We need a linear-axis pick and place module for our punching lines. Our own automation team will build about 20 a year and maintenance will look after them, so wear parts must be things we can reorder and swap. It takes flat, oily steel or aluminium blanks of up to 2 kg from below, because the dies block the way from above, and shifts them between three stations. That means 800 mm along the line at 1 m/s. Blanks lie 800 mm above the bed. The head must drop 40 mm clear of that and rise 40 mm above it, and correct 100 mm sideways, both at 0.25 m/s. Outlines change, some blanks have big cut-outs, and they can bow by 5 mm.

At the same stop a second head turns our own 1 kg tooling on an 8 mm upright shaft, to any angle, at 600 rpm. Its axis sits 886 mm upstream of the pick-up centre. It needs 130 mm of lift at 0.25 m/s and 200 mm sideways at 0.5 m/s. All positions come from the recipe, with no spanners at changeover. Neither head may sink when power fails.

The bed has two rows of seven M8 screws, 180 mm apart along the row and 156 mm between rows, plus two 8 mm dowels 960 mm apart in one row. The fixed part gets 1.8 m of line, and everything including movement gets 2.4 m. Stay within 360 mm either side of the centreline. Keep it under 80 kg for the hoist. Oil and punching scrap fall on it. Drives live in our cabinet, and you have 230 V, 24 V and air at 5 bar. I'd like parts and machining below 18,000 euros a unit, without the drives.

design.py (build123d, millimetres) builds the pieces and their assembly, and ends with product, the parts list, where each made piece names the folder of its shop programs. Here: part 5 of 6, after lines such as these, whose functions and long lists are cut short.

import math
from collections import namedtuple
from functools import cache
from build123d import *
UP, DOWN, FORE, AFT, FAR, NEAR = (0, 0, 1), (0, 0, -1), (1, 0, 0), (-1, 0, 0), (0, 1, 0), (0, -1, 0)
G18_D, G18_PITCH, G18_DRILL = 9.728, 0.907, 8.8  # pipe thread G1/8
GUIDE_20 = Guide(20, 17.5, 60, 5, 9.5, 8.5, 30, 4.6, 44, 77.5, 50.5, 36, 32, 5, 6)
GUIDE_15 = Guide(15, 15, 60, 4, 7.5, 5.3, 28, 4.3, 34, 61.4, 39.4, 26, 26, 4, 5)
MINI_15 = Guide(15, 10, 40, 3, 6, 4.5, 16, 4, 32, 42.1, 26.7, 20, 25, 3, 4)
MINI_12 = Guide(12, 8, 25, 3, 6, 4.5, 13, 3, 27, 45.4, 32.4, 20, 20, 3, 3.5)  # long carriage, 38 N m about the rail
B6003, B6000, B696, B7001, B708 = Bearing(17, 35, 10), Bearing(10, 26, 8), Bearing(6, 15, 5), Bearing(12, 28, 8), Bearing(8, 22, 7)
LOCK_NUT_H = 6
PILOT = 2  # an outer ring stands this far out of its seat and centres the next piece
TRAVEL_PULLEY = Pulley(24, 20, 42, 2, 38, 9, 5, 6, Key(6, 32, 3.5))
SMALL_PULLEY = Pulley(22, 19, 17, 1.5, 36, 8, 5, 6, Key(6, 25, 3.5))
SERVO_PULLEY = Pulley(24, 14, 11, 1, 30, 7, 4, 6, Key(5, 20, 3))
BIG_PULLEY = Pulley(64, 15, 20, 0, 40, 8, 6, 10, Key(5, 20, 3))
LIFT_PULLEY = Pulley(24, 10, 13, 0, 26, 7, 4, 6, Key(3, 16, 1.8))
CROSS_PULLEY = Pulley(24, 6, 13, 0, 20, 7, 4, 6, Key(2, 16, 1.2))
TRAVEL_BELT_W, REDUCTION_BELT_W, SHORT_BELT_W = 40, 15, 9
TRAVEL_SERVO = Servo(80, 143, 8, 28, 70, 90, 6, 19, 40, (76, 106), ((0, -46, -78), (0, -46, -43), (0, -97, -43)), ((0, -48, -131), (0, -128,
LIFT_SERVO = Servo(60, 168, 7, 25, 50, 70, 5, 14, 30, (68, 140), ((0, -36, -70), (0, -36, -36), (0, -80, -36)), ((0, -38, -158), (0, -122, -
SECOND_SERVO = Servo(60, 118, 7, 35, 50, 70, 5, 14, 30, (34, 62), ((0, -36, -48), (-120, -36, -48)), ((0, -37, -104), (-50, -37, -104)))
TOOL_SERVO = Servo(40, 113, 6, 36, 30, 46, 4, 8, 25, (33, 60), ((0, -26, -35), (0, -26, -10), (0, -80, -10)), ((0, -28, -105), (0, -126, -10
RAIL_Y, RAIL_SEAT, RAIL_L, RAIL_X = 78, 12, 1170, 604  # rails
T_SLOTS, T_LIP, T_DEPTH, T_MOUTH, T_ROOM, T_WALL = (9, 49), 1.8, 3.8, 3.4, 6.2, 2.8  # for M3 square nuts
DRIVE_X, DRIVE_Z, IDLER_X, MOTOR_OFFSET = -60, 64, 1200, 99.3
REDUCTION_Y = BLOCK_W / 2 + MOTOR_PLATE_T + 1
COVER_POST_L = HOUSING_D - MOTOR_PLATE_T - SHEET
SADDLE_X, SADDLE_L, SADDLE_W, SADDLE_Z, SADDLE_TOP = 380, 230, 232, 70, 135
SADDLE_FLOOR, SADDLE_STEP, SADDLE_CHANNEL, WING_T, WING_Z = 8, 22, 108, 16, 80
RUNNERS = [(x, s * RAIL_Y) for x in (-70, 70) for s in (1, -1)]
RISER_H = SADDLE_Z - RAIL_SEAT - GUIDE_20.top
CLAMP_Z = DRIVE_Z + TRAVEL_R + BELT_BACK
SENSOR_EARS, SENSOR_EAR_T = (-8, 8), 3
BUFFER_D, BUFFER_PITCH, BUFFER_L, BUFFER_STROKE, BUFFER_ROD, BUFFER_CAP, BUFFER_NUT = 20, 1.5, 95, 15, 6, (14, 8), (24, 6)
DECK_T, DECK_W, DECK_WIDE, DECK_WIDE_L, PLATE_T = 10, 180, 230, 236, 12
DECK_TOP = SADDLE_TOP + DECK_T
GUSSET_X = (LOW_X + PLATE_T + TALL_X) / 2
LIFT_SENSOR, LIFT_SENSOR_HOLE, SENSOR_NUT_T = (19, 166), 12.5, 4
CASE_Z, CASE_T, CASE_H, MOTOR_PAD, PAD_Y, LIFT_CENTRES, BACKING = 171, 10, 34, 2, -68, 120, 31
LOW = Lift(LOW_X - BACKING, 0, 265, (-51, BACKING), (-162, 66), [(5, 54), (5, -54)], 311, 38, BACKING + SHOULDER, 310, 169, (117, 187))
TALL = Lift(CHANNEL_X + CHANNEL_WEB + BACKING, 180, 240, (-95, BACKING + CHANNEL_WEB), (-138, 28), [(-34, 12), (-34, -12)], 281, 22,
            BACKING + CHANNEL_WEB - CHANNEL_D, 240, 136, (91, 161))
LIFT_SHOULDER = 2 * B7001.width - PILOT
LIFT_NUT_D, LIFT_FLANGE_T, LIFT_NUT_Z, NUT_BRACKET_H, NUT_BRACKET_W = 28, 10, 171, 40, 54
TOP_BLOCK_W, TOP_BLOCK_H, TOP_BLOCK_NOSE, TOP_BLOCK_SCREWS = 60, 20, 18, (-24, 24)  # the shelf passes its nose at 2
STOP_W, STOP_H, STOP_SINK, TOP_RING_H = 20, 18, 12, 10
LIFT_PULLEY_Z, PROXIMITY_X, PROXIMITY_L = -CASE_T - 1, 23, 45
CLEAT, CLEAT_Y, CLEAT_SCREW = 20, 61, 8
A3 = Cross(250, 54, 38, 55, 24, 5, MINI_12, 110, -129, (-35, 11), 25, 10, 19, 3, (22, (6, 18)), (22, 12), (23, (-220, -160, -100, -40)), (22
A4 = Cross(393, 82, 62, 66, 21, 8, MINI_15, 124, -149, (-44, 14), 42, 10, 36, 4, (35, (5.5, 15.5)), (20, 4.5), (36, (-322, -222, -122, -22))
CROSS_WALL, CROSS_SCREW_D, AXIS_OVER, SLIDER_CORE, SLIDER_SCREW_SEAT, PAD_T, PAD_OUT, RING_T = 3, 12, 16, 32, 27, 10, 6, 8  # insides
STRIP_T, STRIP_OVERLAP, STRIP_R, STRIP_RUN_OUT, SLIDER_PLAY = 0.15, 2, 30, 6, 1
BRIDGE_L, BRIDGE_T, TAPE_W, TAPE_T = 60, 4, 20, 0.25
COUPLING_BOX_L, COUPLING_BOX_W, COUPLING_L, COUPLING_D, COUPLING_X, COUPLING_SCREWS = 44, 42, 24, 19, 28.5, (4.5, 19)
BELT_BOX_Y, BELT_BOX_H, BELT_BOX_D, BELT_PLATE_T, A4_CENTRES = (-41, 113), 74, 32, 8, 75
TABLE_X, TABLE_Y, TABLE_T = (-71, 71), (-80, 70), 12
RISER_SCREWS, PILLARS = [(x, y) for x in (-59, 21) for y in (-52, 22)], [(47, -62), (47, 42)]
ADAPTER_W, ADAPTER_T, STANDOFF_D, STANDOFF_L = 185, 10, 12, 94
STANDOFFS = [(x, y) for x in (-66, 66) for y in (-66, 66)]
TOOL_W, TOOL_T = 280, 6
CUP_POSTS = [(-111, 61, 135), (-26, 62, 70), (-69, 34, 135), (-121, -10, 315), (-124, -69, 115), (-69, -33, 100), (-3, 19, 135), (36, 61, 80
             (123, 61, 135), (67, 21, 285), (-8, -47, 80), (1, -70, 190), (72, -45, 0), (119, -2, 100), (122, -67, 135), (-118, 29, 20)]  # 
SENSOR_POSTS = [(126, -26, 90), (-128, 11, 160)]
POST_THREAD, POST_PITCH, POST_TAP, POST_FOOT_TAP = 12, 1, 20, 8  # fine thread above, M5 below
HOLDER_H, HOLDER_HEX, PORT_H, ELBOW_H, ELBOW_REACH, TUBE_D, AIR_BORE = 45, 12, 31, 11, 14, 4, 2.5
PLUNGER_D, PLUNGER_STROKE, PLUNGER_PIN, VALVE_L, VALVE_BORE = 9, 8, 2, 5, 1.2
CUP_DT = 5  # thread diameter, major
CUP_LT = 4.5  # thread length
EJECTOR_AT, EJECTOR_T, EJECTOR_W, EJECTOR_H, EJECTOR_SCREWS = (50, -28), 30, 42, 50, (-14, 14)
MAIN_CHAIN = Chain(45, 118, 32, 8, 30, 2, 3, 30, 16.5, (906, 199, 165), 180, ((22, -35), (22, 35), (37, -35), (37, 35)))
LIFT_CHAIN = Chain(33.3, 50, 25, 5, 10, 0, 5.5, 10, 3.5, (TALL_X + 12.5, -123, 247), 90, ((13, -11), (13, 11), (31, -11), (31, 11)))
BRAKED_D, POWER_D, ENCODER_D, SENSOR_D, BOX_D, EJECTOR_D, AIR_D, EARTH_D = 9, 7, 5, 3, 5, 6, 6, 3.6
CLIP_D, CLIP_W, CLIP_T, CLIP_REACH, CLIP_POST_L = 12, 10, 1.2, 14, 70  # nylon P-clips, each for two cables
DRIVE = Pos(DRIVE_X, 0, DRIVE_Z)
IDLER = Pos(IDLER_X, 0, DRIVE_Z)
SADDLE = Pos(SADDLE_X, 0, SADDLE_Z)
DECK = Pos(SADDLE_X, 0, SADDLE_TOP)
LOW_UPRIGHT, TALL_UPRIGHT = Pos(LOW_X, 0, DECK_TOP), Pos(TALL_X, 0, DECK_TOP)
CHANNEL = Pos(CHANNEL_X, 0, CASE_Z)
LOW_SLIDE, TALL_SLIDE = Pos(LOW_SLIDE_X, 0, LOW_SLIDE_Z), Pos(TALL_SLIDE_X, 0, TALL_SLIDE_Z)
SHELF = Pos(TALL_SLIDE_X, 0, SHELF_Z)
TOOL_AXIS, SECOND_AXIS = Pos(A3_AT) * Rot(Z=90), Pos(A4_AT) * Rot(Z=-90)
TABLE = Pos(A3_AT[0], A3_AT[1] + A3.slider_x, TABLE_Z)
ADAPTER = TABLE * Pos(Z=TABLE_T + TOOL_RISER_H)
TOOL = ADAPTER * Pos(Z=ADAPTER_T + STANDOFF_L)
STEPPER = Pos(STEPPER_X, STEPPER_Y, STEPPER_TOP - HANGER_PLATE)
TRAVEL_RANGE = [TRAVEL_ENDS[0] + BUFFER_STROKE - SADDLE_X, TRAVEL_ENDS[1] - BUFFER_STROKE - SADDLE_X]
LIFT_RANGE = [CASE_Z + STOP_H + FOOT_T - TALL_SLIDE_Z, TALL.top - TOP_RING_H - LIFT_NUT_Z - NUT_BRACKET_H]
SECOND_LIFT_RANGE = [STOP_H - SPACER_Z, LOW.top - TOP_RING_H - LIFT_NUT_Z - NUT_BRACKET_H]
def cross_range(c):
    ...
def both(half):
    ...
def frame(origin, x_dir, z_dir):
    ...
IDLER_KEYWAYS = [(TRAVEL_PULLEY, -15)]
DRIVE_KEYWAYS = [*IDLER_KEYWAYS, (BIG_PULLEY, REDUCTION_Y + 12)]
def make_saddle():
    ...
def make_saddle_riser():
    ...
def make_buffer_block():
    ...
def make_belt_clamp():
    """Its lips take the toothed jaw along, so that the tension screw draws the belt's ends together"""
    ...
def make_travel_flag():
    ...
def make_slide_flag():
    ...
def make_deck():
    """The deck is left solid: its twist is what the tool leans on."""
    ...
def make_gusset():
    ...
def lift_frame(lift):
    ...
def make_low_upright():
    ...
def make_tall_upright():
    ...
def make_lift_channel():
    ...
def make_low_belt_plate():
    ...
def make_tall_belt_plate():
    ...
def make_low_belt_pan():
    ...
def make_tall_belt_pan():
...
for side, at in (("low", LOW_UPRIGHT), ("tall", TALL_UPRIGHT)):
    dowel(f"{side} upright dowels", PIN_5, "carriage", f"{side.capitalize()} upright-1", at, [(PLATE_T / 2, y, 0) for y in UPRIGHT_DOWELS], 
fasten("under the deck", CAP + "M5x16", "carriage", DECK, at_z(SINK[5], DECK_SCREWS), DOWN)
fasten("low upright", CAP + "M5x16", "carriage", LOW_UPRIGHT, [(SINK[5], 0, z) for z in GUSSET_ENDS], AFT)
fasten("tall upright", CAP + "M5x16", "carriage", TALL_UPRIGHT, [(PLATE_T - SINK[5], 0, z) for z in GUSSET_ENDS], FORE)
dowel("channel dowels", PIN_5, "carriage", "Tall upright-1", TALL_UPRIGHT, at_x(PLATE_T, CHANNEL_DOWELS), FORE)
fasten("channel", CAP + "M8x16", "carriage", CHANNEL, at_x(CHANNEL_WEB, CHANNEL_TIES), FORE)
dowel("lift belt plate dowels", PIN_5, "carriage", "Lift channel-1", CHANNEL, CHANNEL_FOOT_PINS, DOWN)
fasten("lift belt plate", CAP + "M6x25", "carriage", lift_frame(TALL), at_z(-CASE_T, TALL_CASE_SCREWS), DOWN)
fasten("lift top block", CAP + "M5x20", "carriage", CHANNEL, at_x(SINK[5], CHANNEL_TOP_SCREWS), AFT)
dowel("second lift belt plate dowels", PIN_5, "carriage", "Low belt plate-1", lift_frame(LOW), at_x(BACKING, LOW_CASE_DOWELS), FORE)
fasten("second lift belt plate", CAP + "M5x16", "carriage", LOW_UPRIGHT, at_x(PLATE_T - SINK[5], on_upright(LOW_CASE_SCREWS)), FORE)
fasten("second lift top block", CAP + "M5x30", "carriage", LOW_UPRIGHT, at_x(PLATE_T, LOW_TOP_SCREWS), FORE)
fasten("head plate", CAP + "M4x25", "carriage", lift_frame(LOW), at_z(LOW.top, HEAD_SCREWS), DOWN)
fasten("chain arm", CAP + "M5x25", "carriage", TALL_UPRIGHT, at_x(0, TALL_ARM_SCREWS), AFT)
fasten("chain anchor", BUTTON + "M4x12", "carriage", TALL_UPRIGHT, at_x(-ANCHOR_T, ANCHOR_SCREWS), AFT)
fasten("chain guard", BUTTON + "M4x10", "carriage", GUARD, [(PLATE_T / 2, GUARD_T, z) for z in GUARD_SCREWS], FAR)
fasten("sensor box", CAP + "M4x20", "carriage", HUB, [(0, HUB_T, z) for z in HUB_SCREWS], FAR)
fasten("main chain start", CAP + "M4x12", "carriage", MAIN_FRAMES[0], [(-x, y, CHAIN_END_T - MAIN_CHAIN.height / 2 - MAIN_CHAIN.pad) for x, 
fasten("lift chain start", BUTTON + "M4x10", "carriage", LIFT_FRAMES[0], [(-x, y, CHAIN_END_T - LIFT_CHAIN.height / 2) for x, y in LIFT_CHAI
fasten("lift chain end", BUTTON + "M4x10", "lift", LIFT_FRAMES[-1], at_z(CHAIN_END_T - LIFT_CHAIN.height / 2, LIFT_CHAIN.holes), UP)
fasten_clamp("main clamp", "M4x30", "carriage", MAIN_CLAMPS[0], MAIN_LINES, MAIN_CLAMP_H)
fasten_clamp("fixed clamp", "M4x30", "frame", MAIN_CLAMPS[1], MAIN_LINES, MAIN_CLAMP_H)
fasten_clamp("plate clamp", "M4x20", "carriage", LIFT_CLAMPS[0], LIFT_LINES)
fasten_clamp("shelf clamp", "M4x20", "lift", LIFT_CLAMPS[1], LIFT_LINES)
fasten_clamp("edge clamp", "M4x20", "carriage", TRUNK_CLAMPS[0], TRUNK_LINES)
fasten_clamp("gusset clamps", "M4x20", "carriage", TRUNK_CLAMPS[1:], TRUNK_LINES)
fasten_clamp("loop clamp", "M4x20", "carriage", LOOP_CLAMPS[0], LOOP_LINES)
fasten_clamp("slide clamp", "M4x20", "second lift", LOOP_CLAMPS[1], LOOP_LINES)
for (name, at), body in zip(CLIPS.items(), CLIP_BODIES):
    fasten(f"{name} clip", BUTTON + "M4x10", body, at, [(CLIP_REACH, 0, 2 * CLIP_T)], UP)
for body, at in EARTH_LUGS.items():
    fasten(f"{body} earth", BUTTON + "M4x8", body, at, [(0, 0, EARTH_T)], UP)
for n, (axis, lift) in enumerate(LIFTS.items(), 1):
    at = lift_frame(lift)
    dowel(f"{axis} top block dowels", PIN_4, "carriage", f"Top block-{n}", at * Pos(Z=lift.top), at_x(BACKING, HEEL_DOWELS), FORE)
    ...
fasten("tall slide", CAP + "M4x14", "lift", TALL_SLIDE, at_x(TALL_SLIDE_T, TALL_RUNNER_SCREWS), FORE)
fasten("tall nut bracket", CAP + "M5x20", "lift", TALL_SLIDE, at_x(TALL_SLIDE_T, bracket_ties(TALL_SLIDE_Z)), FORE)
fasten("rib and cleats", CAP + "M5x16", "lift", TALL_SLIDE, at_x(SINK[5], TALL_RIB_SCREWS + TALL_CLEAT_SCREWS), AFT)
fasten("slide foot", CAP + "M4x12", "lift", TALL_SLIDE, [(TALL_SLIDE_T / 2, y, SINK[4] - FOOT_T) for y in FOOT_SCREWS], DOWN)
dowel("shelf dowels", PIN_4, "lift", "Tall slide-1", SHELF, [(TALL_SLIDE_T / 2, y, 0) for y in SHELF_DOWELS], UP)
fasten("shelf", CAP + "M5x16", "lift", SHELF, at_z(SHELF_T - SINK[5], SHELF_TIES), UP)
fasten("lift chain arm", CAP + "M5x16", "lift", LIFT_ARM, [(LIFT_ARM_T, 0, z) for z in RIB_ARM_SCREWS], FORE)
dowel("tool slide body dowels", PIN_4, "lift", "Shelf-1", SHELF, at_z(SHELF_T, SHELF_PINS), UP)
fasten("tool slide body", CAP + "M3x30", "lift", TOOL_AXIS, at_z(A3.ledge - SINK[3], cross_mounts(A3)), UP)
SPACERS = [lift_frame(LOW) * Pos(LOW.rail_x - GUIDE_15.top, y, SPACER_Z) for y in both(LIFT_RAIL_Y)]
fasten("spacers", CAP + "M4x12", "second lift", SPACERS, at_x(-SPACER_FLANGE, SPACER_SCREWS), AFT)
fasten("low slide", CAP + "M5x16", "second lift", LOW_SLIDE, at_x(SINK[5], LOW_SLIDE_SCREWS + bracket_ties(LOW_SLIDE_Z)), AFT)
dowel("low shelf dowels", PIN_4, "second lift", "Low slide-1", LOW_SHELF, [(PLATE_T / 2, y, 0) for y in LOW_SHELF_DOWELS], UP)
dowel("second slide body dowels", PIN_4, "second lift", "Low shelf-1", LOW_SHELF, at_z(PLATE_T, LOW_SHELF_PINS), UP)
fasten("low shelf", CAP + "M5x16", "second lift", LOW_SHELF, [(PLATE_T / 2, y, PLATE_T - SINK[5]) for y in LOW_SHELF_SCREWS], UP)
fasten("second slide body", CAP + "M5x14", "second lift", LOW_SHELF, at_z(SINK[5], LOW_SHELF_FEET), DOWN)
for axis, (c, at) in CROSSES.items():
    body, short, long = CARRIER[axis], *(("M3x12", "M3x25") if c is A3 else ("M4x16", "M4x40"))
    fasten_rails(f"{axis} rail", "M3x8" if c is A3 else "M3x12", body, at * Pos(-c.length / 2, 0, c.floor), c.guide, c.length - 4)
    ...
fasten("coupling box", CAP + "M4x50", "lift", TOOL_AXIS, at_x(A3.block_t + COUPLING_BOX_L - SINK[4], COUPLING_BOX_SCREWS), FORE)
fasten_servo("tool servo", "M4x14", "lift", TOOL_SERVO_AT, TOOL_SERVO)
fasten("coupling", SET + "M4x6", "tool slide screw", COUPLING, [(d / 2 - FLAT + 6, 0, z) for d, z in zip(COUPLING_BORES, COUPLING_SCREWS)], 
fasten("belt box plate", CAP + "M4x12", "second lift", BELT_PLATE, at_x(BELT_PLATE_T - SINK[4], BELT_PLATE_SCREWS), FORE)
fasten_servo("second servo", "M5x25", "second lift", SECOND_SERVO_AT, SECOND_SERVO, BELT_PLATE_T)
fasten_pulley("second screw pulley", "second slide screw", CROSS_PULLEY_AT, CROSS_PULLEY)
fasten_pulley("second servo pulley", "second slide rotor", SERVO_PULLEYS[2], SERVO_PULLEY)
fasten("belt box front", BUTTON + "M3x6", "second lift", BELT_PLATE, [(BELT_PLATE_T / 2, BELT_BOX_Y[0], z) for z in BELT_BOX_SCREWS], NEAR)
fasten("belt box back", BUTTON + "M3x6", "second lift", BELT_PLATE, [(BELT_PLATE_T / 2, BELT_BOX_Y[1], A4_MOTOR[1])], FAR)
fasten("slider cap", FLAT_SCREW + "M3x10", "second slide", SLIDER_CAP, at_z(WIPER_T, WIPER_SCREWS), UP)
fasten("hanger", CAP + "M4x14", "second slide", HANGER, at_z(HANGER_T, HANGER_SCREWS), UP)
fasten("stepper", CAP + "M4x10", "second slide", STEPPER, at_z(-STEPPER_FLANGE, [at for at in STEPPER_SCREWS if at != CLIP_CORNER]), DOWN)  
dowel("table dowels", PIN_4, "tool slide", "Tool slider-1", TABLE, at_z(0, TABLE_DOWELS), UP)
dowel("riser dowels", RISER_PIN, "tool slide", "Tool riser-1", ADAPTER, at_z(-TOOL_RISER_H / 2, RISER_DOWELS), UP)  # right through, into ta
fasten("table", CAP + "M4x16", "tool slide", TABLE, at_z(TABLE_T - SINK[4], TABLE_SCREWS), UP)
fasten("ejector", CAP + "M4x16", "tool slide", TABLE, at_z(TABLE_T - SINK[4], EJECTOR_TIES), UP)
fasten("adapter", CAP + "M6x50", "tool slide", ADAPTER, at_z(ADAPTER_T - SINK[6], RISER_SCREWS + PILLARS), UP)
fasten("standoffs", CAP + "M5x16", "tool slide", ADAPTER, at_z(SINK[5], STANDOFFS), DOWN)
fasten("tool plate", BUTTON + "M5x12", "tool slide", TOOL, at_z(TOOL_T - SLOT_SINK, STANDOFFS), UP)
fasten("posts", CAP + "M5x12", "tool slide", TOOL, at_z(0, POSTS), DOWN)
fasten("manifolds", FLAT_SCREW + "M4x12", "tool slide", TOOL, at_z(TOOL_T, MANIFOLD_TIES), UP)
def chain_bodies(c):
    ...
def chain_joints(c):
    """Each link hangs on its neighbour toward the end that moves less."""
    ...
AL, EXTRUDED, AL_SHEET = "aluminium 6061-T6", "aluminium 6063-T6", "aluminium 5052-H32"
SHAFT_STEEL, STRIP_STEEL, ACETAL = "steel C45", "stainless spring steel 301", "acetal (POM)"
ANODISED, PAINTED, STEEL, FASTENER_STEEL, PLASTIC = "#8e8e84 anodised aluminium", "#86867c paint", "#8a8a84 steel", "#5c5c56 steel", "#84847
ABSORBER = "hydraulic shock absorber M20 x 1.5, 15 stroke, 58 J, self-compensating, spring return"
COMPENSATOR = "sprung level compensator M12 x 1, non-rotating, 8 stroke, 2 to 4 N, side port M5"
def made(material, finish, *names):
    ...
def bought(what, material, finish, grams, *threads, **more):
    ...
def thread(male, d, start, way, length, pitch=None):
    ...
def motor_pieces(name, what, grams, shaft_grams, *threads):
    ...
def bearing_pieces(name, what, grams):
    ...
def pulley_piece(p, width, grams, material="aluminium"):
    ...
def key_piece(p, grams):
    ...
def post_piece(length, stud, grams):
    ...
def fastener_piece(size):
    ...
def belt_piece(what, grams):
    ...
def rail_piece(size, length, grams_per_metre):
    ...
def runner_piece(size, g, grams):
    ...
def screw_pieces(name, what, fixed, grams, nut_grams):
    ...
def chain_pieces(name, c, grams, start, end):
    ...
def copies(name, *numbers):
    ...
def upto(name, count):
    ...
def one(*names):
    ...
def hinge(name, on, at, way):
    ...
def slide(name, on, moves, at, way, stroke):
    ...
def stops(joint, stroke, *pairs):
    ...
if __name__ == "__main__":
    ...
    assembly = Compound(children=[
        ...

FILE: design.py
        *[at * make_inner_ring(B6003) for at in TRAVEL_BEARINGS],  # Pulley bearing inner ring
        *[at * make_outer_ring(B6003) for at in TRAVEL_BEARINGS],  # Pulley bearing outer ring
        *[key_at(across(at, 0), *IDLER_KEYWAYS[0]) * make_key(TRAVEL_PULLEY) for at in (DRIVE, IDLER)],  # Travel key
        key_at(across(DRIVE, 0), *DRIVE_KEYWAYS[1]) * make_key(BIG_PULLEY),  # Reduction key-1
        key_at(TRAVEL_SERVO_AT * ROTOR_PHASE, SMALL_PULLEY, servo_key(TRAVEL_SERVO, SMALL_PULLEY)) * make_key(SMALL_PULLEY),  # Travel servo key-1
        *[at * make_pulley(TRAVEL_PULLEY) for at in TRAVEL_PULLEYS],  # Travel pulley
        BIG_PULLEY_AT * make_pulley(BIG_PULLEY),  # Big pulley-1
        SMALL_PULLEY_AT * make_pulley(SMALL_PULLEY),  # Small pulley-1
        DRIVE * frame((0, TRAVEL_BELT_W / 2, 0), FORE, NEAR) * make_belt(TRAVEL_PULLEY, TRAVEL_PULLEY, IDLER_X - DRIVE_X, TRAVEL_BELT_W),  # Travel belt-1
        DRIVE * frame((0, REDUCTION_Y + belt_middle(BIG_PULLEY) - REDUCTION_BELT_W / 2, 0), AFT, FAR) * make_belt(BIG_PULLEY, SMALL_PULLEY, MOTOR_OFFSET, REDUCTION_BELT_W),  # Reduction belt-1
        TRAVEL_SERVO_AT * make_servo(TRAVEL_SERVO),  # Travel servo-1
        TRAVEL_SERVO_AT * ROTOR_PHASE * make_servo_shaft(TRAVEL_SERVO, SMALL_PULLEY),  # Travel servo shaft-1
        TRAVEL_SERVO_AT * lead_end(TRAVEL_SERVO.power_lead) * make_power_plug(),  # Power plug-1
        TRAVEL_SERVO_AT * lead_end(TRAVEL_SERVO.encoder_lead) * make_encoder_plug(),  # Encoder plug-1
        *[at * make_rail(GUIDE_20, RAIL_L) for at in TRAVEL_RAILS],  # Travel rail
        *[Pos(SADDLE_X + x, y, RAIL_SEAT) * make_runner(GUIDE_20) for x, y in RUNNERS],  # Travel runner

        *[SADDLE * Pos(x, y, -RISER_H) * make_saddle_riser() for x, y in RUNNERS],  # Saddle riser
        SADDLE * make_saddle(),  # Saddle-1
        *[at * Pos(Z=SADDLE_Z + SADDLE_FLOOR) * make_belt_jaw() for at in CLAMPS],  # Belt jaw
        *[at * Pos(Z=CLAMP_Z) * make_belt_clamp() for at in CLAMPS],  # Belt clamp
        *[at * make_buffer_block() for at in BUFFER_BLOCKS],  # Buffer block
        *[at * make_buffer() for at in BUFFERS],  # Buffer
        *[at * make_buffer_plunger() for at in BUFFERS],  # Buffer plunger
        *[at * make_thin_nut(BUFFER_D, *BUFFER_NUT) for at in BUFFER_NUTS],  # Buffer nut
        TRAVEL_FLAG_AT * make_travel_flag(),  # Travel flag-1
        *[at * make_slot_sensor() for at in TRAVEL_SENSORS_AT + [cross_sensor_at(*c) for c in CROSSES.values()]],  # Slot sensor
        *[at * make_square_nut() for at in [at * Pos(x, 0, -T_LIP) for at in TRAVEL_SENSORS_AT for x in SENSOR_EARS] + CONNECTOR_NUTS],  # Square nut
        # Carriage
        DECK * make_deck(),  # Deck-1
        Pos(GUSSET_X, 0, DECK_TOP) * make_gusset(),  # Gusset-1
        LOW_UPRIGHT * make_low_upright(),  # Low upright-1
        TALL_UPRIGHT * make_tall_upright(),  # Tall upright-1
        CHANNEL * make_lift_channel(),  # Lift channel-1
        HUB * make_sensor_box(),  # Sensor box-1
        # A2 and A6
        lift_frame(TALL) * make_tall_belt_plate(),  # Tall belt plate-1
        lift_frame(LOW) * make_low_belt_plate(),  # Low belt plate-1
        lift_frame(TALL) * Pos(Z=-CASE_H) * make_tall_belt_pan(),  # Tall belt pan-1
        lift_frame(LOW) * Pos(Z=-CASE_H) * make_low_belt_pan(),  # Low belt pan-1
        *[lift_frame(lift) * make_screw_support() for lift in LIFTS.values()],  # Screw support
        *[lift_frame(lift) * Pos(Z=lift.top) * make_top_block() for lift in LIFTS.values()],  # Top block
        lift_frame(LOW) * Pos(Z=LOW.top + TOP_BLOCK_H) * make_head_plate(),  # Head plate-1
        *[lift_frame(lift) * Pos(Z=lift.top - TOP_RING_H) * make_top_ring() for lift in LIFTS.values()],  # Top ring
        *[lift_frame(lift) * Pos(x, y) * make_lift_stop() for lift in LIFTS.values() for x, y in lift.stops],  # Lift stop
        lift_spindle(TALL, LIFT_SHOULDER) * make_lift_screw(TALL),  # Lift screw-1
        lift_spindle(LOW, LIFT_SHOULDER) * make_lift_screw(LOW),  # Second lift screw-1
        lift_frame(TALL) * Pos(Z=LIFT_NUT_Z) * make_lift_nut(),  # Lift nut-1
        lift_frame(LOW) * Pos(Z=LIFT_NUT_Z) * make_lift_nut(),  # Second lift nut-1
        lift_frame(TALL) * Pos(Z=LIFT_NUT_Z) * make_tall_nut_bracket(),  # Tall nut bracket-1
        lift_frame(LOW) * Pos(Z=LIFT_NUT_Z) * make_low_nut_bracket(),  # Low nut bracket-1
        *[at * make_inner_ring(B7001) for lift in LIFTS.values() for at in lift_bearings(lift)],  # Lift bearing inner ring
        *[at * make_outer_ring(B7001) for lift in LIFTS.values() for at in lift_bearings(lift)],  # Lift bearing outer ring
        *[lift_spindle(lift, lift.top) * make_inner_ring(B6000) for lift in LIFTS.values()],  # Top bearing inner ring
        *[lift_spindle(lift, lift.top) * make_outer_ring(B6000) for lift in LIFTS.values()],  # Top bearing outer ring
        *[lift_spindle(lift, lift.top + B6000.width) * make_circlip(B6000) for lift in LIFTS.values()],  # Top circlip
        *[key_at(lift_spindle(lift, LIFT_SHOULDER), LIFT_PULLEY, screw_key(B7001, LIFT_END_L, LIFT_PULLEY)) * make_key(LIFT_PULLEY) for lift in LIFTS.values()],  # Lift key
        *[at * make_key(SERVO_PULLEY) for at in SERVO_KEYS],  # Servo key
        *[lift_spindle(lift, -PILOT) * Rot(X=180) * make_lock_nut(B7001) for lift in LIFTS.values()],  # Lift lock nut
        *[lift_servo(lift) * make_servo(LIFT_SERVO) for lift in LIFTS.values()],  # Lift servo
        *[lift_rotor(lift, MOTOR_PAD) * make_servo_shaft(LIFT_SERVO, SERVO_PULLEY) for lift in LIFTS.values()],  # Lift servo shaft
        *[lift_pulley(lift) * make_pulley(LIFT_PULLEY) for lift in LIFTS.values()],  # Lift pulley
        *[at * make_pulley(SERVO_PULLEY) for at in SERVO_PULLEYS],  # Servo pulley
        *[lift_pulley(lift) * Pos(Z=BELT_EDGE) * Rot(Z=-90) * make_belt(LIFT_PULLEY, SERVO_PULLEY, LIFT_CENTRES, SHORT_BELT_W) for lift in LIFTS.values()],  # Lift belt
        *[at * make_rail(GUIDE_15, TALL.rail_l) for at in lift_rails(TALL, TALL.rail_z)],  # Lift rail
        *[at * make_rail(GUIDE_15, LOW.rail_l) for at in lift_rails(LOW, LOW.rail_z)],  # Second lift rail
        *[at * make_runner(GUIDE_15) for lift in LIFTS.values() for z in lift.runners for at in lift_rails(lift, z)],  # Lift runner
        *[lift_sensor(lift, PROXIMITY_X) * make_proximity_sensor() for lift in LIFTS.values()],  # Proximity sensor
        *[lift_sensor(lift, x) * make_thin_nut(12, 17, SENSOR_NUT_T) for lift in LIFTS.values() for x in (BACKING - SENSOR_NUT_T, lift.case_x[1] + PLATE_T)],  # Sensor nut
        TALL_SLIDE * make_tall_slide(),  # Tall slide-1
        TALL_SLIDE * make_slide_foot(),  # Slide foot-1
        RIB * make_shelf_rib(),  # Shelf rib-1
        *[RIB * Pos(Y=y) * make_shelf_cleat() for y in both(CLEAT_Y)],  # Shelf cleat
        SHELF * make_shelf(),  # Shelf-1
        *[at * make_runner_spacer() for at in SPACERS],  # Runner spacer
        LOW_SLIDE * make_low_slide(),  # Low slide-1
        LOW_SHELF * make_low_shelf(),  # Low shelf-1
        # A3 and A4
        TOOL_AXIS * make_tool_slide_body(),  # Tool slide body-1
        SECOND_AXIS * make_second_slide_body(),  # Second slide body-1
        TOOL_AXIS * Pos(X=-A3.length) * make_tool_slide_end(),  # Tool slide end-1
        SECOND_AXIS * Pos(X=-A4.length) * make_second_slide_end(),  # Second slide end-1
        TOOL_AXIS * make_tool_slide_block(),  # Tool slide block-1
        SECOND_AXIS * make_second_slide_block(),  # Second slide block-1
        TOOL_AXIS * Pos(-A3.length / 2, 0, A3.floor) * make_rail(A3.guide, A3.length - 4),  # Tool slide rail-1
        SECOND_AXIS * Pos(-A4.length / 2, 0, A4.floor) * make_rail(A4.guide, A4.length - 4),  # Second slide rail-1
        *[TOOL_AXIS * Pos(A3.slider_x + x, 0, A3.floor) * make_runner(A3.guide) for x in A3.runners],  # Tool slide runner
        *[SECOND_AXIS * Pos(A4.slider_x + x, 0, A4.floor) * make_runner(A4.guide) for x in A4.runners],  # Second slide runner
        cross_slider_at(A3, TOOL_AXIS) * make_tool_slider(),  # Tool slider-1
        cross_slider_at(A4, SECOND_AXIS) * make_second_slider(),  # Second slider-1
        cross_spindle(A3, TOOL_AXIS, cross_shoulder(A3)) * make_cross_screw(A3),  # Tool slide screw-1
        cross_spindle(A4, SECOND_AXIS, cross_shoulder(A4)) * make_cross_screw(A4),  # Second slide screw-1
        cross_nut_at(A3, TOOL_AXIS) * make_cross_nut(),  # Tool slide nut-1
        cross_nut_at(A4, SECOND_AXIS) * make_cross_nut(),  # Second slide nut-1
        *[cross_spindle(c, at, cross_shoulder(c) + x, FORE) * make_inner_ring(B708) for c, at in CROSSES.values() for x in (0, B708.width)],  # Slide bearing inner ring
        *[cross_spindle(c, at, cross_shoulder(c) + x, FORE) * make_outer_ring(B708) for c, at in CROSSES.values() for x in (0, B708.width)],  # Slide bearing outer ring
        *[cross_spindle(c, at, -c.length) * make_inner_ring(B696) for c, at in CROSSES.values()],  # End bearing inner ring
        *[cross_spindle(c, at, -c.length) * make_outer_ring(B696) for c, at in CROSSES.values()],  # End bearing outer ring
        *[cross_spindle(c, at, -c.length - B696.width) * make_circlip(B696) for c, at in CROSSES.values()],  # End circlip
        *[cross_spindle(c, at, cross_shoulder(c)) * make_bearing_shim() for c, at in CROSSES.values()],  # Bearing shim
        *[cross_spindle(c, at, c.block_t + PILOT, FORE) * make_lock_nut(B708) for c, at in CROSSES.values()],  # Slide lock nut
        *[cross_spindle(c, at, x) * make_slide_ring() for c, at in CROSSES.values() for x in (RING_T - c.length, 0)],  # Slide ring
        TOOL_AXIS * Pos(Z=A3.height) * make_tool_slide_strip(),  # Tool slide strip-1
        SECOND_AXIS * Pos(Z=A4.height) * make_second_slide_strip(),  # Second slide strip-1
        *[at * Pos(x, 0, c.height + STRIP_T) * make_strip_clamp() for c, at in CROSSES.values() for x, _ in strip_screws(c)[::2]],  # Strip clamp
        *[at * make_tool_strip_guide() for at in strip_guides(A3, TOOL_AXIS)],  # Tool strip guide
        *[at * make_second_strip_guide() for at in strip_guides(A4, SECOND_AXIS)],  # Second strip guide
        *[at * Pos(c.slider_x, 0, c.height + SLIDER_PLAY + BRIDGE_T) * make_glide_tape() for c, at in CROSSES.values()],  # Glide tape
        *[cross_flag_at(c, at) * make_slide_flag() for c, at in CROSSES.values()],  # Slide flag
        COUPLING_BOX * make_coupling_box(),  # Coupling box-1
        COUPLING * make_coupling(),  # Coupling-1
        TOOL_SERVO_AT * make_servo(TOOL_SERVO),  # Tool servo-1
        TOOL_SERVO_AT * Rot(Z=90) * make_tool_servo_shaft(),  # Tool servo shaft-1
        BELT_PLATE * make_belt_box_plate(),  # Belt box plate-1
        BELT_BOX * make_belt_box(),  # Belt box-1
        SECOND_SERVO_AT * make_servo(SECOND_SERVO),  # Second servo-1
        SECOND_SERVO_AT * make_servo_shaft(SECOND_SERVO, SERVO_PULLEY),  # Second servo shaft-1
        CROSS_PULLEY_AT * make_pulley(CROSS_PULLEY),  # Slide pulley-1
        key_at(cross_spindle(A4, SECOND_AXIS, cross_shoulder(A4)), CROSS_PULLEY, screw_key(B708, PULLEY_END_L, CROSS_PULLEY)) * make_key(CROSS_PULLEY),  # Slide key-1
        CROSS_PULLEY_AT * Pos(Z=BELT_EDGE) * Rot(Z=-90) * make_belt(CROSS_PULLEY, SERVO_PULLEY, A4_CENTRES, SHORT_BELT_W),  # Slide belt-1
        SLIDER_CAP * make_slider_cap(),  # Slider cap-1
        # A5
        HANGER * make_stepper_hanger(),  # Stepper hanger-1
        STEPPER * make_stepper(),  # Stepper-1
        STEPPER * make_stepper_shaft(),  # Stepper shaft-1
        CLIP_POST * make_hexagon_post(CLIP_POST_L, 10),  # Clip post-1
        # Tool
        TABLE * make_slider_table(),  # Slider table-1
        TABLE * Pos(Z=TABLE_T) * make_tool_riser(),  # Tool riser-1
        *[TABLE * Pos(x, y, TABLE_T) * make_tool_pillar() for x, y in PILLARS],  # Tool pillar
        ADAPTER * make_adapter_plate(),  # Adapter plate-1
        *[ADAPTER * Pos(x, y, ADAPTER_T) * make_standoff() for x, y in STANDOFFS],  # Standoff
        TOOL * make_tool_plate(),  # Tool plate-1
        *[TOOL * Pos(x, y, TOOL_T) * Rot(Z=bearing + 45) * make_post() for x, y, bearing in CUP_POSTS + SENSOR_POSTS],  # Post
        *[at * make_cup_holder() for at in HOLDERS],  # Cup holder
        *[at * make_cup_plunger() for at in HOLDERS],  # Cup plunger
        *[at * Pos(Z=HOLDER_H - CUP_LT - 1 - VALVE_L) * make_check_valve() for at in HOLDERS],  # Check valve
        *[at * Pos(Z=HOLDER_H) * Rot(X=180) * make_cup_fitting() for at in HOLDERS],  # Cup fitting
        *[at * Pos(Z=HOLDER_H) * Rot(X=180) * make_cup_cup() for at in HOLDERS],  # Cup
        *[at * make_part_sensor() for at in PART_SENSORS],  # Part sensor
        *[at * make_manifold() for at in MANIFOLDS],  # Manifold
        *[at * make_elbow(5, 8) for at in CUP_ELBOWS + PORT_ELBOWS + INLET_ELBOWS],  # Elbow
        *[at * make_elbow(G18_D, 13) for at in END_ELBOWS],  # End elbow
        *[TOOL * Pos(x, y) * make_grommet() for x, y in GROMMETS],  # Grommet
        EJECTOR * make_ejector(),  # Ejector-1
        # Cable chains
        CHAIN_ARM * make_chain_arm(),  # Chain arm-1
        GUARD * make_chain_guard(),  # Chain guard-1
        TALL_UPRIGHT * make_chain_anchor(),  # Chain anchor-1
        LIFT_ARM * make_lift_chain_arm(),  # Lift chain arm-1
        MAIN_FRAMES[0] * make_chain_end(MAIN_CHAIN, True),  # Main chain start-1
        *[at * make_chain_link(MAIN_CHAIN) for at in MAIN_FRAMES[:-1]],  # Main chain link
        MAIN_FRAMES[-1] * make_chain_end(MAIN_CHAIN, False),  # Main chain end-1
        LIFT_FRAMES[0] * make_chain_end(LIFT_CHAIN, True),  # Lift chain start-1
        *[at * make_chain_link(LIFT_CHAIN) for at in LIFT_FRAMES[:-1]],  # Lift chain link
        LIFT_FRAMES[-1] * make_chain_end(LIFT_CHAIN, False),  # Lift chain end-1
        *[at * make_main_cable_clamp() for at in clamp_halves(MAIN_CLAMPS)],  # Main cable clamp
        *[at * make_lift_cable_clamp() for at in clamp_halves(LIFT_CLAMPS)],  # Lift cable clamp
        *[at * make_trunk_cable_clamp() for at in clamp_halves(TRUNK_CLAMPS)],  # Trunk cable clamp
        *[at * make_loop_cable_clamp() for at in clamp_halves(LOOP_CLAMPS)],  # Loop cable clamp
        *[at * make_cable_clip() for at in CLIPS.values()],  # Cable clip
        *[at * make_cable_tie(SENSOR_D) for at in tie_places(SENSOR_D)],  # Sensor cable tie
        *[at * make_cable_tie(POWER_D) for at in tie_places(POWER_D)],  # Power cable tie
        *[at * make_cable_tie(ENCODER_D) for at in tie_places(ENCODER_D)],  # Encoder cable tie
        *[at * make_cable_tie(EJECTOR_D) for at in tie_places(EJECTOR_D)],  # Ejector cable tie
        CONNECTOR_PLATE * make_connector_plate(),  # Connector plate-1
        CONNECTOR * make_chain_connector(),  # Chain connector-1
        *[at * make_earth_lug() for at in EARTH_LUGS.values()],  # Earth lug
        # Fasteners
        *[at * make_fastener("ISO4762 M3x6") for at in fastener_places("ISO4762 M3x6")],  # Cap screw M3x6
        *[at * make_fastener("ISO4762 M3x8") for at in fastener_places("ISO4762 M3x8")],  # Cap screw M3x8
        *[at * make_fastener("ISO4762 M3x10") for at in fastener_places("ISO4762 M3x10")],  # Cap screw M3x10
        *[at * make_fastener("ISO4762 M3x12") for at in fastener_places("ISO4762 M3x12")],  # Cap screw M3x12
        *[at * make_fastener("ISO4762 M3x25") for at in fastener_places("ISO4762 M3x25")],  # Cap screw M3x25
        *[at * make_fastener("ISO4762 M3x30") for at in fastener_places("ISO4762 M3x30")],  # Cap screw M3x30
        *[at * make_fastener("ISO4762 M4x8") for at in fastener_places("ISO4762 M4x8")],  # Cap screw M4x8
        *[at * make_fastener("ISO4762 M4x10") for at in fastener_places("ISO4762 M4x10")],  # Cap screw M4x10
        *[at * make_fastener("ISO4762 M4x12") for at in fastener_places("ISO4762 M4x12")],  # Cap screw M4x12
        *[at * make_fastener("ISO4762 M4x14") for at in fastener_places("ISO4762 M4x14")],  # Cap screw M4x14
        *[at * make_fastener("ISO4762 M4x16") for at in fastener_places("ISO4762 M4x16")],  # Cap screw M4x16
        *[at * make_fastener("ISO4762 M4x20") for at in fastener_places("ISO4762 M4x20")],  # Cap screw M4x20
        *[at * make_fastener("ISO4762 M4x25") for at in fastener_places("ISO4762 M4x25")],  # Cap screw M4x25
        *[at * make_fastener("ISO4762 M4x30") for at in fastener_places("ISO4762 M4x30")],  # Cap screw M4x30
        *[at * make_fastener("ISO4762 M4x40") for at in fastener_places("ISO4762 M4x40")],  # Cap screw M4x40
        *[at * make_fastener("ISO4762 M4x50") for at in fastener_places("ISO4762 M4x50")],  # Cap screw M4x50
        *[at * make_fastener("ISO4762 M5x12") for at in fastener_places("ISO4762 M5x12")],  # Cap screw M5x12
        *[at * make_fastener("ISO4762 M5x14") for at in fastener_places("ISO4762 M5x14")],  # Cap screw M5x14
        *[at * make_fastener("ISO4762 M5x16") for at in fastener_places("ISO4762 M5x16")],  # Cap screw M5x16
        *[at * make_fastener("ISO4762 M5x20") for at in fastener_places("ISO4762 M5x20")],  # Cap screw M5x20
        *[at * make_fastener("ISO4762 M5x25") for at in fastener_places("ISO4762 M5x25")],  # Cap screw M5x25
        *[at * make_fastener("ISO4762 M5x30") for at in fastener_places("ISO4762 M5x30")],  # Cap screw M5x30
        *[at * make_fastener("ISO4762 M5x45") for at in fastener_places("ISO4762 M5x45")],  # Cap screw M5x45
        *[at * make_fastener("ISO4762 M6x16") for at in fastener_places("ISO4762 M6x16")],  # Cap screw M6x16
        *[at * make_fastener("ISO4762 M6x25") for at in fastener_places("ISO4762 M6x25")],  # Cap screw M6x25
        *[at * make_fastener("ISO4762 M6x30") for at in fastener_places("ISO4762 M6x30")],  # Cap screw M6x30
        *[at * make_fastener("ISO4762 M6x45") for at in fastener_places("ISO4762 M6x45")],  # Cap screw M6x45
        *[at * make_fastener("ISO4762 M6x50") for at in fastener_places("ISO4762 M6x50")],  # Cap screw M6x50
        *[at * make_fastener("ISO4762 M8x16") for at in fastener_places("ISO4762 M8x16")],  # Cap screw M8x16
        *[at * make_fastener("ISO7380 M3x6") for at in fastener_places("ISO7380 M3x6")],  # Button screw M3x6
        *[at * make_fastener("ISO7380 M3x8") for at in fastener_places("ISO7380 M3x8")],  # Button screw M3x8
        *[at * make_fastener("ISO7380 M3x10") for at in fastener_places("ISO7380 M3x10")],  # Button screw M3x10
        *[at * make_fastener("ISO7380 M4x8") for at in fastener_places("ISO7380 M4x8")],  # Button screw M4x8
        *[at * make_fastener("ISO7380 M4x10") for at in fastener_places("ISO7380 M4x10")],  # Button screw M4x10
        *[at * make_fastener("ISO7380 M4x12") for at in fastener_places("ISO7380 M4x12")],  # Button screw M4x12
        *[at * make_fastener("ISO7380 M5x12") for at in fastener_places("ISO7380 M5x12")],  # Button screw M5x12
        *[at * make_fastener("ISO10642 M3x10") for at in fastener_places("ISO10642 M3x10")],  # Countersunk screw M3x10
        *[at * make_fastener("ISO10642 M4x12") for at in fastener_places("ISO10642 M4x12")],  # Countersunk screw M4x12
        *[at * make_fastener("ISO4026 M4x6") for at in fastener_places("ISO4026 M4x6")],  # Set screw M4x6
        *[at * make_fastener("ISO4026 M5x6") for at in fastener_places("ISO4026 M5x6")],  # Set screw M5x6
        *[at * make_fastener("ISO4026 M6x10") for at in fastener_places("ISO4026 M6x10")],  # Set screw M6x10
        *[at * make_fastener("DIN6921 M5x20") for at in fastener_places("DIN6921 M5x20")],  # Flange bolt M5x20
        *[at * make_fastener("DIN6923 M5") for at in fastener_places("DIN6923 M5")],  # Flange nut M5
        *[at * make_fastener("DIN6923 M6") for at in fastener_places("DIN6923 M6")],  # Flange nut M6
        *[at * make_fastener("ISO2338 3x8") for at in fastener_places("ISO2338 3x8")],  # Dowel 3x8
        *[at * make_fastener("ISO2338 4x10") for at in fastener_places("ISO2338 4x10")],  # Dowel 4x10
        *[at * make_fastener("ISO2338 5x12") for at in fastener_places("ISO2338 5x12")],  # Dowel 5x12
        *[at * make_fastener("ISO2338 5x45") for at in fastener_places("ISO2338 5x45")],  # Dowel 5x45
        *[at * make_fastener("ISO2338 6x14") for at in fastener_places("ISO2338 6x14")],  # Dowel 6x14
        *[at * make_fastener("ISO2338 6x20") for at in fastener_places("ISO2338 6x20")],  # Dowel 6x20
    ])

    ties = [upto(f"{name} cable tie", len(tie_places(d))) for name, d in (("Sensor", SENSOR_D), ("Power", POWER_D), ("Encoder", ENCODER_D), ("Ejector", EJECTOR_D))]
    start_ties, end_ties = [c for kind in ties for c in kind[:len(kind) // 2]], [c for kind in ties for c in kind[len(kind) // 2:]]
    moving = {
        "carriage": [
            *[c for name in ("Travel runner", "Saddle riser", "Sensor nut", "Lift stop", "Lift bearing outer ring") for c in upto(name, 4)],
            *[c for name in ("Belt jaw", "Belt clamp", "Buffer block", "Buffer", "Buffer nut", "Proximity sensor", "Screw support", "Top block", "Top ring", "Top bearing outer ring",
                             "Lift servo", "Lift belt", "Lift rail", "Second lift rail", "Main cable clamp", "Lift cable clamp", "Loop cable clamp") for c in upto(name, 2)],
            *upto("Trunk cable clamp", 2 * len(TRUNK_CLAMPS)), *start_ties, *copies("Earth lug", 2),
            *one("Saddle", "Travel flag", "Deck", "Gusset", "Low upright", "Tall upright", "Lift channel", "Sensor box", "Tall belt plate", "Low belt plate",
                 "Tall belt pan", "Low belt pan", "Head plate", "Chain arm", "Chain guard", "Chain anchor", "Main chain start", "Lift chain start")],
        **{f"buffer {n}": copies("Buffer plunger", n) for n in (1, 2)},
        "drive shaft": one("Drive shaft", "Travel key", "Reduction key", "Travel pulley", "Big pulley") + copies("Pulley bearing inner ring", 1, 2),
        "idler": one("Idler shaft") + copies("Travel key", 2) + copies("Travel pulley", 2) + copies("Pulley bearing inner ring", 3, 4),
        "travel rotor": one("Travel servo shaft", "Travel servo key", "Small pulley"),
        "lift": [*upto("Lift runner", 4), *upto("Shelf cleat", 2), *copies("Lift cable clamp", 3, 4), *end_ties,
                 *one("Lift nut", "Tall nut bracket", "Tall slide", "Slide foot", "Shelf rib", "Shelf", "Lift chain arm", "Lift chain end", "Coupling box", "Tool servo")],

        "second lift": [*copies("Lift runner", 5, 6, 7, 8), *upto("Runner spacer", 2), *copies("Loop cable clamp", 3, 4), *upto("Cable clip", 2),
                        *one("Second lift nut", "Low nut bracket", "Low slide", "Low shelf", "Belt box plate", "Belt box", "Second servo", "Slide belt")],
        "tool slide": [*upto("Tool pillar", 2), *upto("Standoff", 4), *upto("Post", len(POSTS)), *upto("Cup holder", len(HOLDERS)), *upto("Tool strip guide", 2),
                       *upto("Part sensor", 2), *upto("Grommet", len(GROMMETS)), *upto("Manifold", 2), *upto("End elbow", 4), *copies("Cable clip", 4),
                       *upto("Elbow", len(CUP_ELBOWS + PORT_ELBOWS + INLET_ELBOWS))[len(CUP_ELBOWS):], *one("Slider table", "Tool riser", "Adapter plate", "Tool plate", "Ejector")],
        **{body: [f"{name}-{n}" for name in ("Cup plunger", "Check valve", "Cup fitting", "Cup", "Elbow")] for n, body in enumerate(CUP_BODIES, 1)},
        "tool slide screw": one("Coupling", "Tool servo shaft"),
        "second slide": one("Slider cap", "Stepper hanger", "Stepper", "Clip post") + upto("Second strip guide", 2) + copies("Cable clip", 3),
        "second slide screw": one("Slide pulley", "Slide key"),
        "second slide rotor": one("Second servo shaft") + copies("Servo pulley", 3) + copies("Servo key", 3),
        "stepper": one("Stepper shaft"),
        **{body: copies("Main chain link", k) for k, body in enumerate(chain_bodies(MAIN_CHAIN)[1:-1], 1)},
        **{body: copies("Lift chain link", k) for k, body in enumerate(chain_bodies(LIFT_CHAIN)[1:-1], 1)},
    }
    for n, axis in enumerate(LIFTS, 1):
        moving[f"{axis} screw"] = [*one(axis.capitalize() + " screw"), *copies("Lift bearing inner ring", 2 * n - 1, 2 * n),
                                   *[f"{name}-{n}" for name in ("Top bearing inner ring", "Top circlip", "Lift lock nut", "Lift key", "Lift pulley")]]
        moving[f"{axis} rotor"] = copies("Lift servo shaft", n) + copies("Servo key", n) + copies("Servo pulley", n)
    for n, axis in enumerate(CROSSES, 1):
        piece, pair = axis.capitalize(), (2 * n - 1, 2 * n)
        moving[CARRIER[axis]] += [*one(*[f"{piece} {name}" for name in ("body", "end", "block", "rail", "strip")]), *copies("End bearing outer ring", n), *copies("Slot sensor", 3 + n),
                                  *copies("Bearing shim", n), *[c for name in ("Slide bearing outer ring", "Slide ring", "Strip clamp") for c in copies(name, *pair)]]
        moving[axis] += [*one(piece + "r", piece + " nut"), *upto(piece + " runner", 2), *copies("Slide flag", n), *copies("Glide tape", n)]
        moving[f"{axis} screw"] += [*one(piece + " screw"), *copies("Slide bearing inner ring", *pair), *[f"{name}-{n}" for name in ("End bearing inner ring", "End circlip", "Slide lock nut")]]
    for what, f in FASTENINGS.items():
        if f.body != "frame":
            moving[f.body] += fastener_copies(what)

    product = {
        "name": "Linear-axis pick and place module",
        "yearly": 20,
        "pieces": {
            **made(EXTRUDED, ANODISED, "Base profile", "Top cover"),
            **made(AL, ANODISED, "Drive end plate", "Idler end plate", "Drive block", "Drive cheek", "Bearing cap", "Motor plate", "Idler cheek", "Saddle", "Saddle riser",
                   "Belt clamp", "Deck", "Gusset", "Low upright", "Tall upright", "Lift channel", "Tall belt plate", "Low belt plate", "Screw support", "Top block", "Head plate",
                   "Tall nut bracket", "Low nut bracket", "Tall slide", "Shelf rib", "Shelf cleat", "Shelf", "Runner spacer", "Low slide", "Low shelf", "Tool slide end",
                   "Second slide end", "Tool slide block", "Second slide block", "Tool slider", "Second slider", "Coupling box", "Belt box plate", "Slider table", "Tool riser",
                   "Tool pillar", "Adapter plate", "Standoff", "Tool plate", "Post", "Manifold", "Stepper hanger", "Chain arm", "Chain anchor", "Lift chain arm",
                   "Tool slide body", "Second slide body", "Buffer block", "Slide foot", "Connector plate"),
            **made(AL_SHEET, ANODISED, "Drive lid", "Reduction cover", "Tall belt pan", "Low belt pan", "Strip clamp", "Belt box", "Chain guard"),
            **made(SHAFT_STEEL, "blackened steel", "Drive shaft", "Idler shaft"),
            **made(STRIP_STEEL, STEEL, "Travel flag", "Slide flag"),
            **{name: {**piece, "flexible": True} for name, piece in made(STRIP_STEEL, STEEL, "Tool slide strip", "Second slide strip").items()},
            **made(ACETAL, PLASTIC, "Slider cap", "Tool strip guide", "Second strip guide"),
            **made("PA12", PLASTIC, "Main cable clamp", "Lift cable clamp", "Trunk cable clamp", "Loop cable clamp"),
            **motor_pieces("Travel servo", "AC servo motor 80 frame, 230 V 750 W, 2.4 N m, 3000 rpm, rotor 1.6 kg cm2, 17-bit encoder", 2500, 155),
            **motor_pieces("Lift servo", "AC servo motor 60 frame, 230 V 400 W, 1.3 N m, 3000 rpm, 17-bit encoder, 24 V spring brake", 1700, 70),
            **motor_pieces("Second servo", "AC servo motor 60 frame, 230 V 200 W, 0.64 N m, 3000 rpm, 17-bit encoder", 900, 70),
            **motor_pieces("Tool servo", "AC servo motor 40 frame, 230 V 100 W, 0.32 N m, 3000 rpm, 17-bit encoder", 500, 21),
            **motor_pieces("Stepper", "closed-loop stepper motor NEMA 23, 56 x 64, 2.8 A, 0.8 N m, single-turn absolute encoder", 700, 21),
            "Travel rail": rail_piece("20", RAIL_L, 2210), "Travel runner": runner_piece("20", GUIDE_20, 300),
            "Lift rail": rail_piece("15", TALL.rail_l, 1450), "Second lift rail": rail_piece("15", LOW.rail_l, 1450), "Lift runner": runner_piece("15", GUIDE_15, 180),
            "Tool slide rail": rail_piece("miniature 12", A3.length - 4, 650), "Tool slide runner": runner_piece("miniature 12, long", MINI_12, 54),
            "Second slide rail": rail_piece("miniature 15", A4.length - 4, 1060), "Second slide runner": runner_piece("miniature 15", MINI_15, 59),
            **screw_pieces("Lift", "16 x 5, thread 265 long", B7001, 430, 220), **screw_pieces("Second lift", "16 x 5, thread 295 long", B7001, 480, 220),
            **screw_pieces("Tool slide", "12 x 5, thread 255 long", B708, 230, 130), **screw_pieces("Second slide", "12 x 10, thread 415 long", B708, 370, 130),
            **bearing_pieces("Pulley bearing", "BEARING 6003", 39), **bearing_pieces("Top bearing", "BEARING 6000", 19), **bearing_pieces("End bearing", "BEARING 696", 4),
            **bearing_pieces("Lift bearing", "angular contact ball bearing 7001, 12 x 28 x 8, sealed", 22),
            **bearing_pieces("Slide bearing", "angular contact ball bearing 708, 8 x 22 x 7, sealed", 12),
            "Lift lock nut": bought("self-locking bearing nut M12 x 1", "steel", "blackened steel", 8, thread(False, B7001.bore, (0, 0, 0), UP, LOCK_NUT_H, 1)),
            "Slide lock nut": bought("self-locking bearing nut M8 x 1", "steel", "blackened steel", 4, thread(False, B708.bore, (0, 0, 0), UP, LOCK_NUT_H, 1)),
            "Top circlip": bought("shaft circlip DIN 471 10 x 1, groove 9.6 x 1.1", "spring steel", "blackened steel", 0.43),
            "End circlip": bought("shaft circlip DIN 471 6 x 0.7, groove 5.7 x 0.8", "spring steel", "blackened steel", 0.14, flexible=True),
            "Bearing shim": bought("shim ring 16 x 22 x 0.5, steel, DIN 988, from a set in steps of 0.05", "steel", STEEL, 0.7),
            "Travel pulley": pulley_piece(TRAVEL_PULLEY, TRAVEL_BELT_W, 105), "Big pulley": pulley_piece(BIG_PULLEY, REDUCTION_BELT_W, 230),
            "Small pulley": pulley_piece(SMALL_PULLEY, REDUCTION_BELT_W, 130, "steel"), "Servo pulley": pulley_piece(SERVO_PULLEY, SHORT_BELT_W, 37),
            "Lift pulley": pulley_piece(LIFT_PULLEY, SHORT_BELT_W, 40), "Slide pulley": pulley_piece(CROSS_PULLEY, SHORT_BELT_W, 38),
            "Travel belt": belt_piece("40 wide, open, 2620 long, polyurethane with steel cords", 425), "Reduction belt": belt_piece("15 wide, endless, 425 long", 22),
            "Lift belt": belt_piece("9 wide, endless, 360 long", 11), "Slide belt": belt_piece("9 wide, endless, 270 long", 8),
            "Belt jaw": bought("toothed clamp plate HTD 5M for a 40 mm belt", "aluminium", "aluminium", 28),
            "Travel key": key_piece(TRAVEL_PULLEY, 9), "Reduction key": key_piece(BIG_PULLEY, 4), "Travel servo key": key_piece(SMALL_PULLEY, 7),
            "Servo key": key_piece(SERVO_PULLEY, 4), "Lift key": key_piece(LIFT_PULLEY, 1.1), "Slide key": key_piece(CROSS_PULLEY, 0.5),
            "Coupling": bought("flexible shaft coupling 19 x 24, bores 6 and 8, 1 N m", "aluminium", "aluminium", 14,
                               *[thread(False, 4, (d / 2, 0, z), FORE, (COUPLING_D - d) / 2) for d, z in zip(COUPLING_BORES, COUPLING_SCREWS)]),
            "Buffer": bought(ABSORBER, "steel", "blackened steel", 170, thread(True, BUFFER_D, (0, 0, -1), DOWN, BUFFER_L - 2, BUFFER_PITCH)),
            "Buffer plunger": bought(ABSORBER, "steel", STEEL, 20),
            "Buffer nut": bought("shock absorber lock nut M20 x 1.5", "steel", "blackened steel", 9, thread(False, BUFFER_D, (0, 0, 0), UP, BUFFER_NUT[1], BUFFER_PITCH)),
            "Lift stop": bought("polyurethane stop block 20 x 20 x 18, 95 Shore A, counterbored", "rubber", "#76766c rubber", 8),
            "Top ring": bought("polyurethane buffer ring 28 x 36 x 10, 95 Shore A", "rubber", "black rubber", 5),
            "Slide ring": bought("polyurethane buffer ring 16 x 24 x 8, 95 Shore A", "rubber", "black rubber", 2.4),
            "Glide tape": bought("self-adhesive nylon wear tape 20 x 0.25", "PA6", PLASTIC, 0.3, flexible=True),
            "Cover post": post_piece(COVER_POST_L, 8, 17), "Clip post": post_piece(CLIP_POST_L, 10, 25),
            "Square nut": bought("square nut DIN562 M3", "steel", "zinc steel", 0.3, thread(False, 3, (0, 0, 0), DOWN, 1.8)),
            "Slot sensor": bought("slot photoelectric sensor 24 V, NPN", "PBT", PLASTIC, 4),
            "Proximity sensor": bought("inductive proximity sensor M12 x 1, 24 V, 4 mm on all metals", "brass", "nickel", 25, thread(True, 12, (0, 0, 0.5), UP, PROXIMITY_L - 5.5, 1)),
            "Sensor nut": bought("sensor nut M12 x 1", "brass", "nickel", 4, thread(False, 12, (0, 0, 0), UP, SENSOR_NUT_T, 1)),
            "Sensor box": bought("sensor junction box 24 V, three M8 inputs", "PBT", PLASTIC, 45),
            "Part sensor": bought("diffuse photoelectric sensor 24 V on an M12 x 1 stem", "PBT", PLASTIC, 25, thread(True, POST_THREAD, (0, 0, 0), DOWN, POST_TAP - 2, POST_PITCH)),
            "Cup holder": bought(COMPENSATOR, "brass", "nickel", 10, thread(True, POST_THREAD, (0, 0, 0), DOWN, POST_TAP - 2, POST_PITCH)),
            "Cup plunger": bought(COMPENSATOR, "aluminium", STEEL, 11, thread(False, 5, (0, 0, HOLDER_H), DOWN, CUP_LT + 1 + VALVE_L), thread(False, 5, (HOLDER_HEX / 2, 0, PORT_H), AFT, 5)),
            "Check valve": bought("vacuum flow check valve, screw-in insert M5, 1 L/min when shut", "brass", "nickel", 0.7, thread(True, 5, (0, 0, 0), UP, VALVE_L)),
            "Cup fitting": bought("vacuum suction cup 10 mm, flat with tread for oiled sheet, nitrile, M5 male, 2.6 N", "brass", "nickel", 2.1, thread(True, CUP_DT, (0, 0, 0), UP, CUP_LT)),
            "Cup": bought("vacuum suction cup 10 mm, flat with tread for oiled sheet, nitrile, M5 male, 2.6 N", "nitrile rubber", "#a0a098 rubber", 0.22, flexible=True),
            "Elbow": bought("miniature push-in elbow M5, 4 mm tube, swivelling", "PBT", PLASTIC, 3.5, thread(True, 5, (0, 0, 0), DOWN, 4)),
            "End elbow": bought("miniature push-in elbow G1/8, 4 mm tube, swivelling", "PBT", PLASTIC, 8, thread(True, G18_D, (0, 0, 0), DOWN, 6, G18_PITCH)),
            "Ejector": bought("vacuum ejector 30 L/min with latching 24 V valve, vacuum switch and two sensor inputs", "PBT", PLASTIC, 120,
                              *[thread(False, 4, (0, y, 0), DOWN, 11) for y in EJECTOR_SCREWS]),
            "Power plug": bought("servo power plug, 4 poles, keyed, 250 V 15 A", "PA6", PLASTIC, 5),
            "Encoder plug": bought("servo encoder plug, 7 poles, keyed and shielded", "zinc", STEEL, 30),
            "Grommet": bought("push-in rubber grommet for a 7 mm hole", "rubber", "#76766c rubber", 0.3),
            "Earth lug": bought("bare ring terminal 2.5 mm2, M4", "copper, tinned", "tin", 1.2),
            "Cable clip": bought("nylon P-clip 12 mm, 10 wide, M4, black", "PA6", "black plastic", 0.95, flexible=True),
            **{kind[0][:-2]: bought("cable tie 2.5 x 100, nylon, 80 N", "PA6", "black plastic", 0.2, flexible=True) for kind in ties},
            "Chain connector": bought("modular connector, keyed and latched: five motor modules 250 V 16 A, shielded signal modules, one 6 mm air module, leading earth", "zinc", STEEL, 350),
            **chain_pieces("Main chain", MAIN_CHAIN, 50, "eyes", "pins"), **chain_pieces("Lift chain", LIFT_CHAIN, 14, "pins and comb", "eyes and comb"),
            **{fastener_name(f.size): fastener_piece(f.size) for f in FASTENINGS.values()},
        },
        "bodies": {"frame": one("Base profile"), **moving},
        "joins": [
            *[[pin, piece, "press"] for what, piece in PRESSED.items() for pin in fastener_copies(what)],
            *[[f"Pulley bearing inner ring-{n}", shaft, "press"] for n, shaft in enumerate(2 * one("Drive shaft") + 2 * one("Idler shaft"), 1)],
            *[[f"Top bearing inner ring-{n}", f"{axis.capitalize()} screw-1", "press"] for n, axis in enumerate(LIFTS, 1)],
            *[[f"End bearing inner ring-{n}", f"{axis.capitalize()} screw-1", "press"] for n, axis in enumerate(CROSSES, 1)],
            *[[grommet, "Tool plate-1", "press"] for grommet in upto("Grommet", len(GROMMETS))],
            *[[tie, f"Lift chain {end}-1", "tie"] for end, tied in (("start", start_ties), ("end", end_ties)) for tie in tied],
            *[[f"Glide tape-{n}", f"{axis.capitalize()}r-1", "glue"] for n, axis in enumerate(CROSSES, 1)],
            *[[f"Top ring-{n}", f"Top block-{n}", "glue"] for n in (1, 2)],
            *[[f"Slide ring-{n}", piece, "glue"] for n, piece in enumerate(one("Tool slide end", "Tool slide block", "Second slide end", "Second slide block"), 1)],
        ],
        "joints": [
            slide("travel", "frame", "carriage", Pos(SADDLE_X, 0, RAIL_SEAT + GUIDE_20.height), FORE, TRAVEL_RANGE),
            hinge("drive shaft", "frame", DRIVE, FAR), hinge("idler", "frame", IDLER, FAR), hinge("travel rotor", "frame", TRAVEL_MOTOR_AT, FAR),
            slide("lift", "carriage", "lift", lift_spindle(TALL, LIFT_NUT_Z), UP, LIFT_RANGE),
            slide("second lift", "carriage", "second lift", lift_spindle(LOW, LIFT_NUT_Z), UP, SECOND_LIFT_RANGE),
            *[hinge(f"{axis} screw", "carriage", lift_spindle(lift, 0), UP) for axis, lift in LIFTS.items()],
            *[hinge(f"{axis} rotor", "carriage", lift_rotor(lift, 0), UP) for axis, lift in LIFTS.items()],
            *[slide(axis, CARRIER[axis], axis, cross_slider_at(c, at), direction(at, FORE), cross_range(c)) for axis, (c, at) in CROSSES.items()],
            *[hinge(f"{axis} screw", CARRIER[axis], cross_spindle(c, at, c.block_t), direction(at, FORE)) for axis, (c, at) in CROSSES.items()],
            hinge("second slide rotor", "second lift", SECOND_SERVO_AT, NEAR),
            hinge("stepper", "second slide", STEPPER, UP),
            *[slide(f"buffer {n}", "carriage", f"buffer {n}", at, direction(at), [-BUFFER_STROKE, 0]) for n, at in enumerate(BUFFERS, 1)],
            *[{**slide(body, "tool slide", body, at, UP, [-PLUNGER_STROKE, 0]), "holds_by": [f"Cup plunger-{n}", f"Cup holder-{n}"]} for n, (body, at) in enumerate(zip(CUP_BODIES, HOLDERS), 1)],
            *chain_joints(MAIN_CHAIN), *chain_joints(LIFT_CHAIN),
        ],
        "loops": [{"between": [chain_bodies(MAIN_CHAIN)[1], "carriage"], "at": point(MAIN_FRAMES[0]), "axis": FAR},
                  {"between": [chain_bodies(LIFT_CHAIN)[-2], "lift"], "at": point(LIFT_FRAMES[-1]), "axis": FAR}],
        "stops": [
            *stops("travel", TRAVEL_RANGE, ["Buffer plunger-1", "Drive end plate-1"], ["Buffer plunger-2", "Idler cheek-2"]),
            *[stop for n in (1, 2) for stop in stops(f"buffer {n}", [-BUFFER_STROKE, 0], *2 * [[f"Buffer plunger-{n}", f"Buffer-{n}"]])],
            *[stop for n, body in enumerate(CUP_BODIES, 1) for stop in stops(body, [-PLUNGER_STROKE, 0], *2 * [[f"Cup plunger-{n}", f"Cup holder-{n}"]])],
            *stops("lift", LIFT_RANGE, ["Slide foot-1", "Lift stop-1"], ["Tall nut bracket-1", "Top ring-1"]),
            *stops("second lift", SECOND_LIFT_RANGE, ["Runner spacer-2", "Lift stop-3"], ["Low nut bracket-1", "Top ring-2"]),
            *stops("tool slide", cross_range(A3), ["Tool slider-1", "Slide ring-1"], ["Tool slide nut-1", "Slide ring-2"]),
            *stops("second slide", cross_range(A4), ["Second slider-1", "Slide ring-3"], ["Second slide nut-1", "Slide ring-4"]),
        ],
        "bends": [[f"{axis.capitalize()} strip-1", other] for n, axis in enumerate(CROSSES, 1)
                  for other in (f"{axis.capitalize()}r-1", f"Glide tape-{n}", *upto(axis.capitalize().split()[0] + " strip guide", 2))],
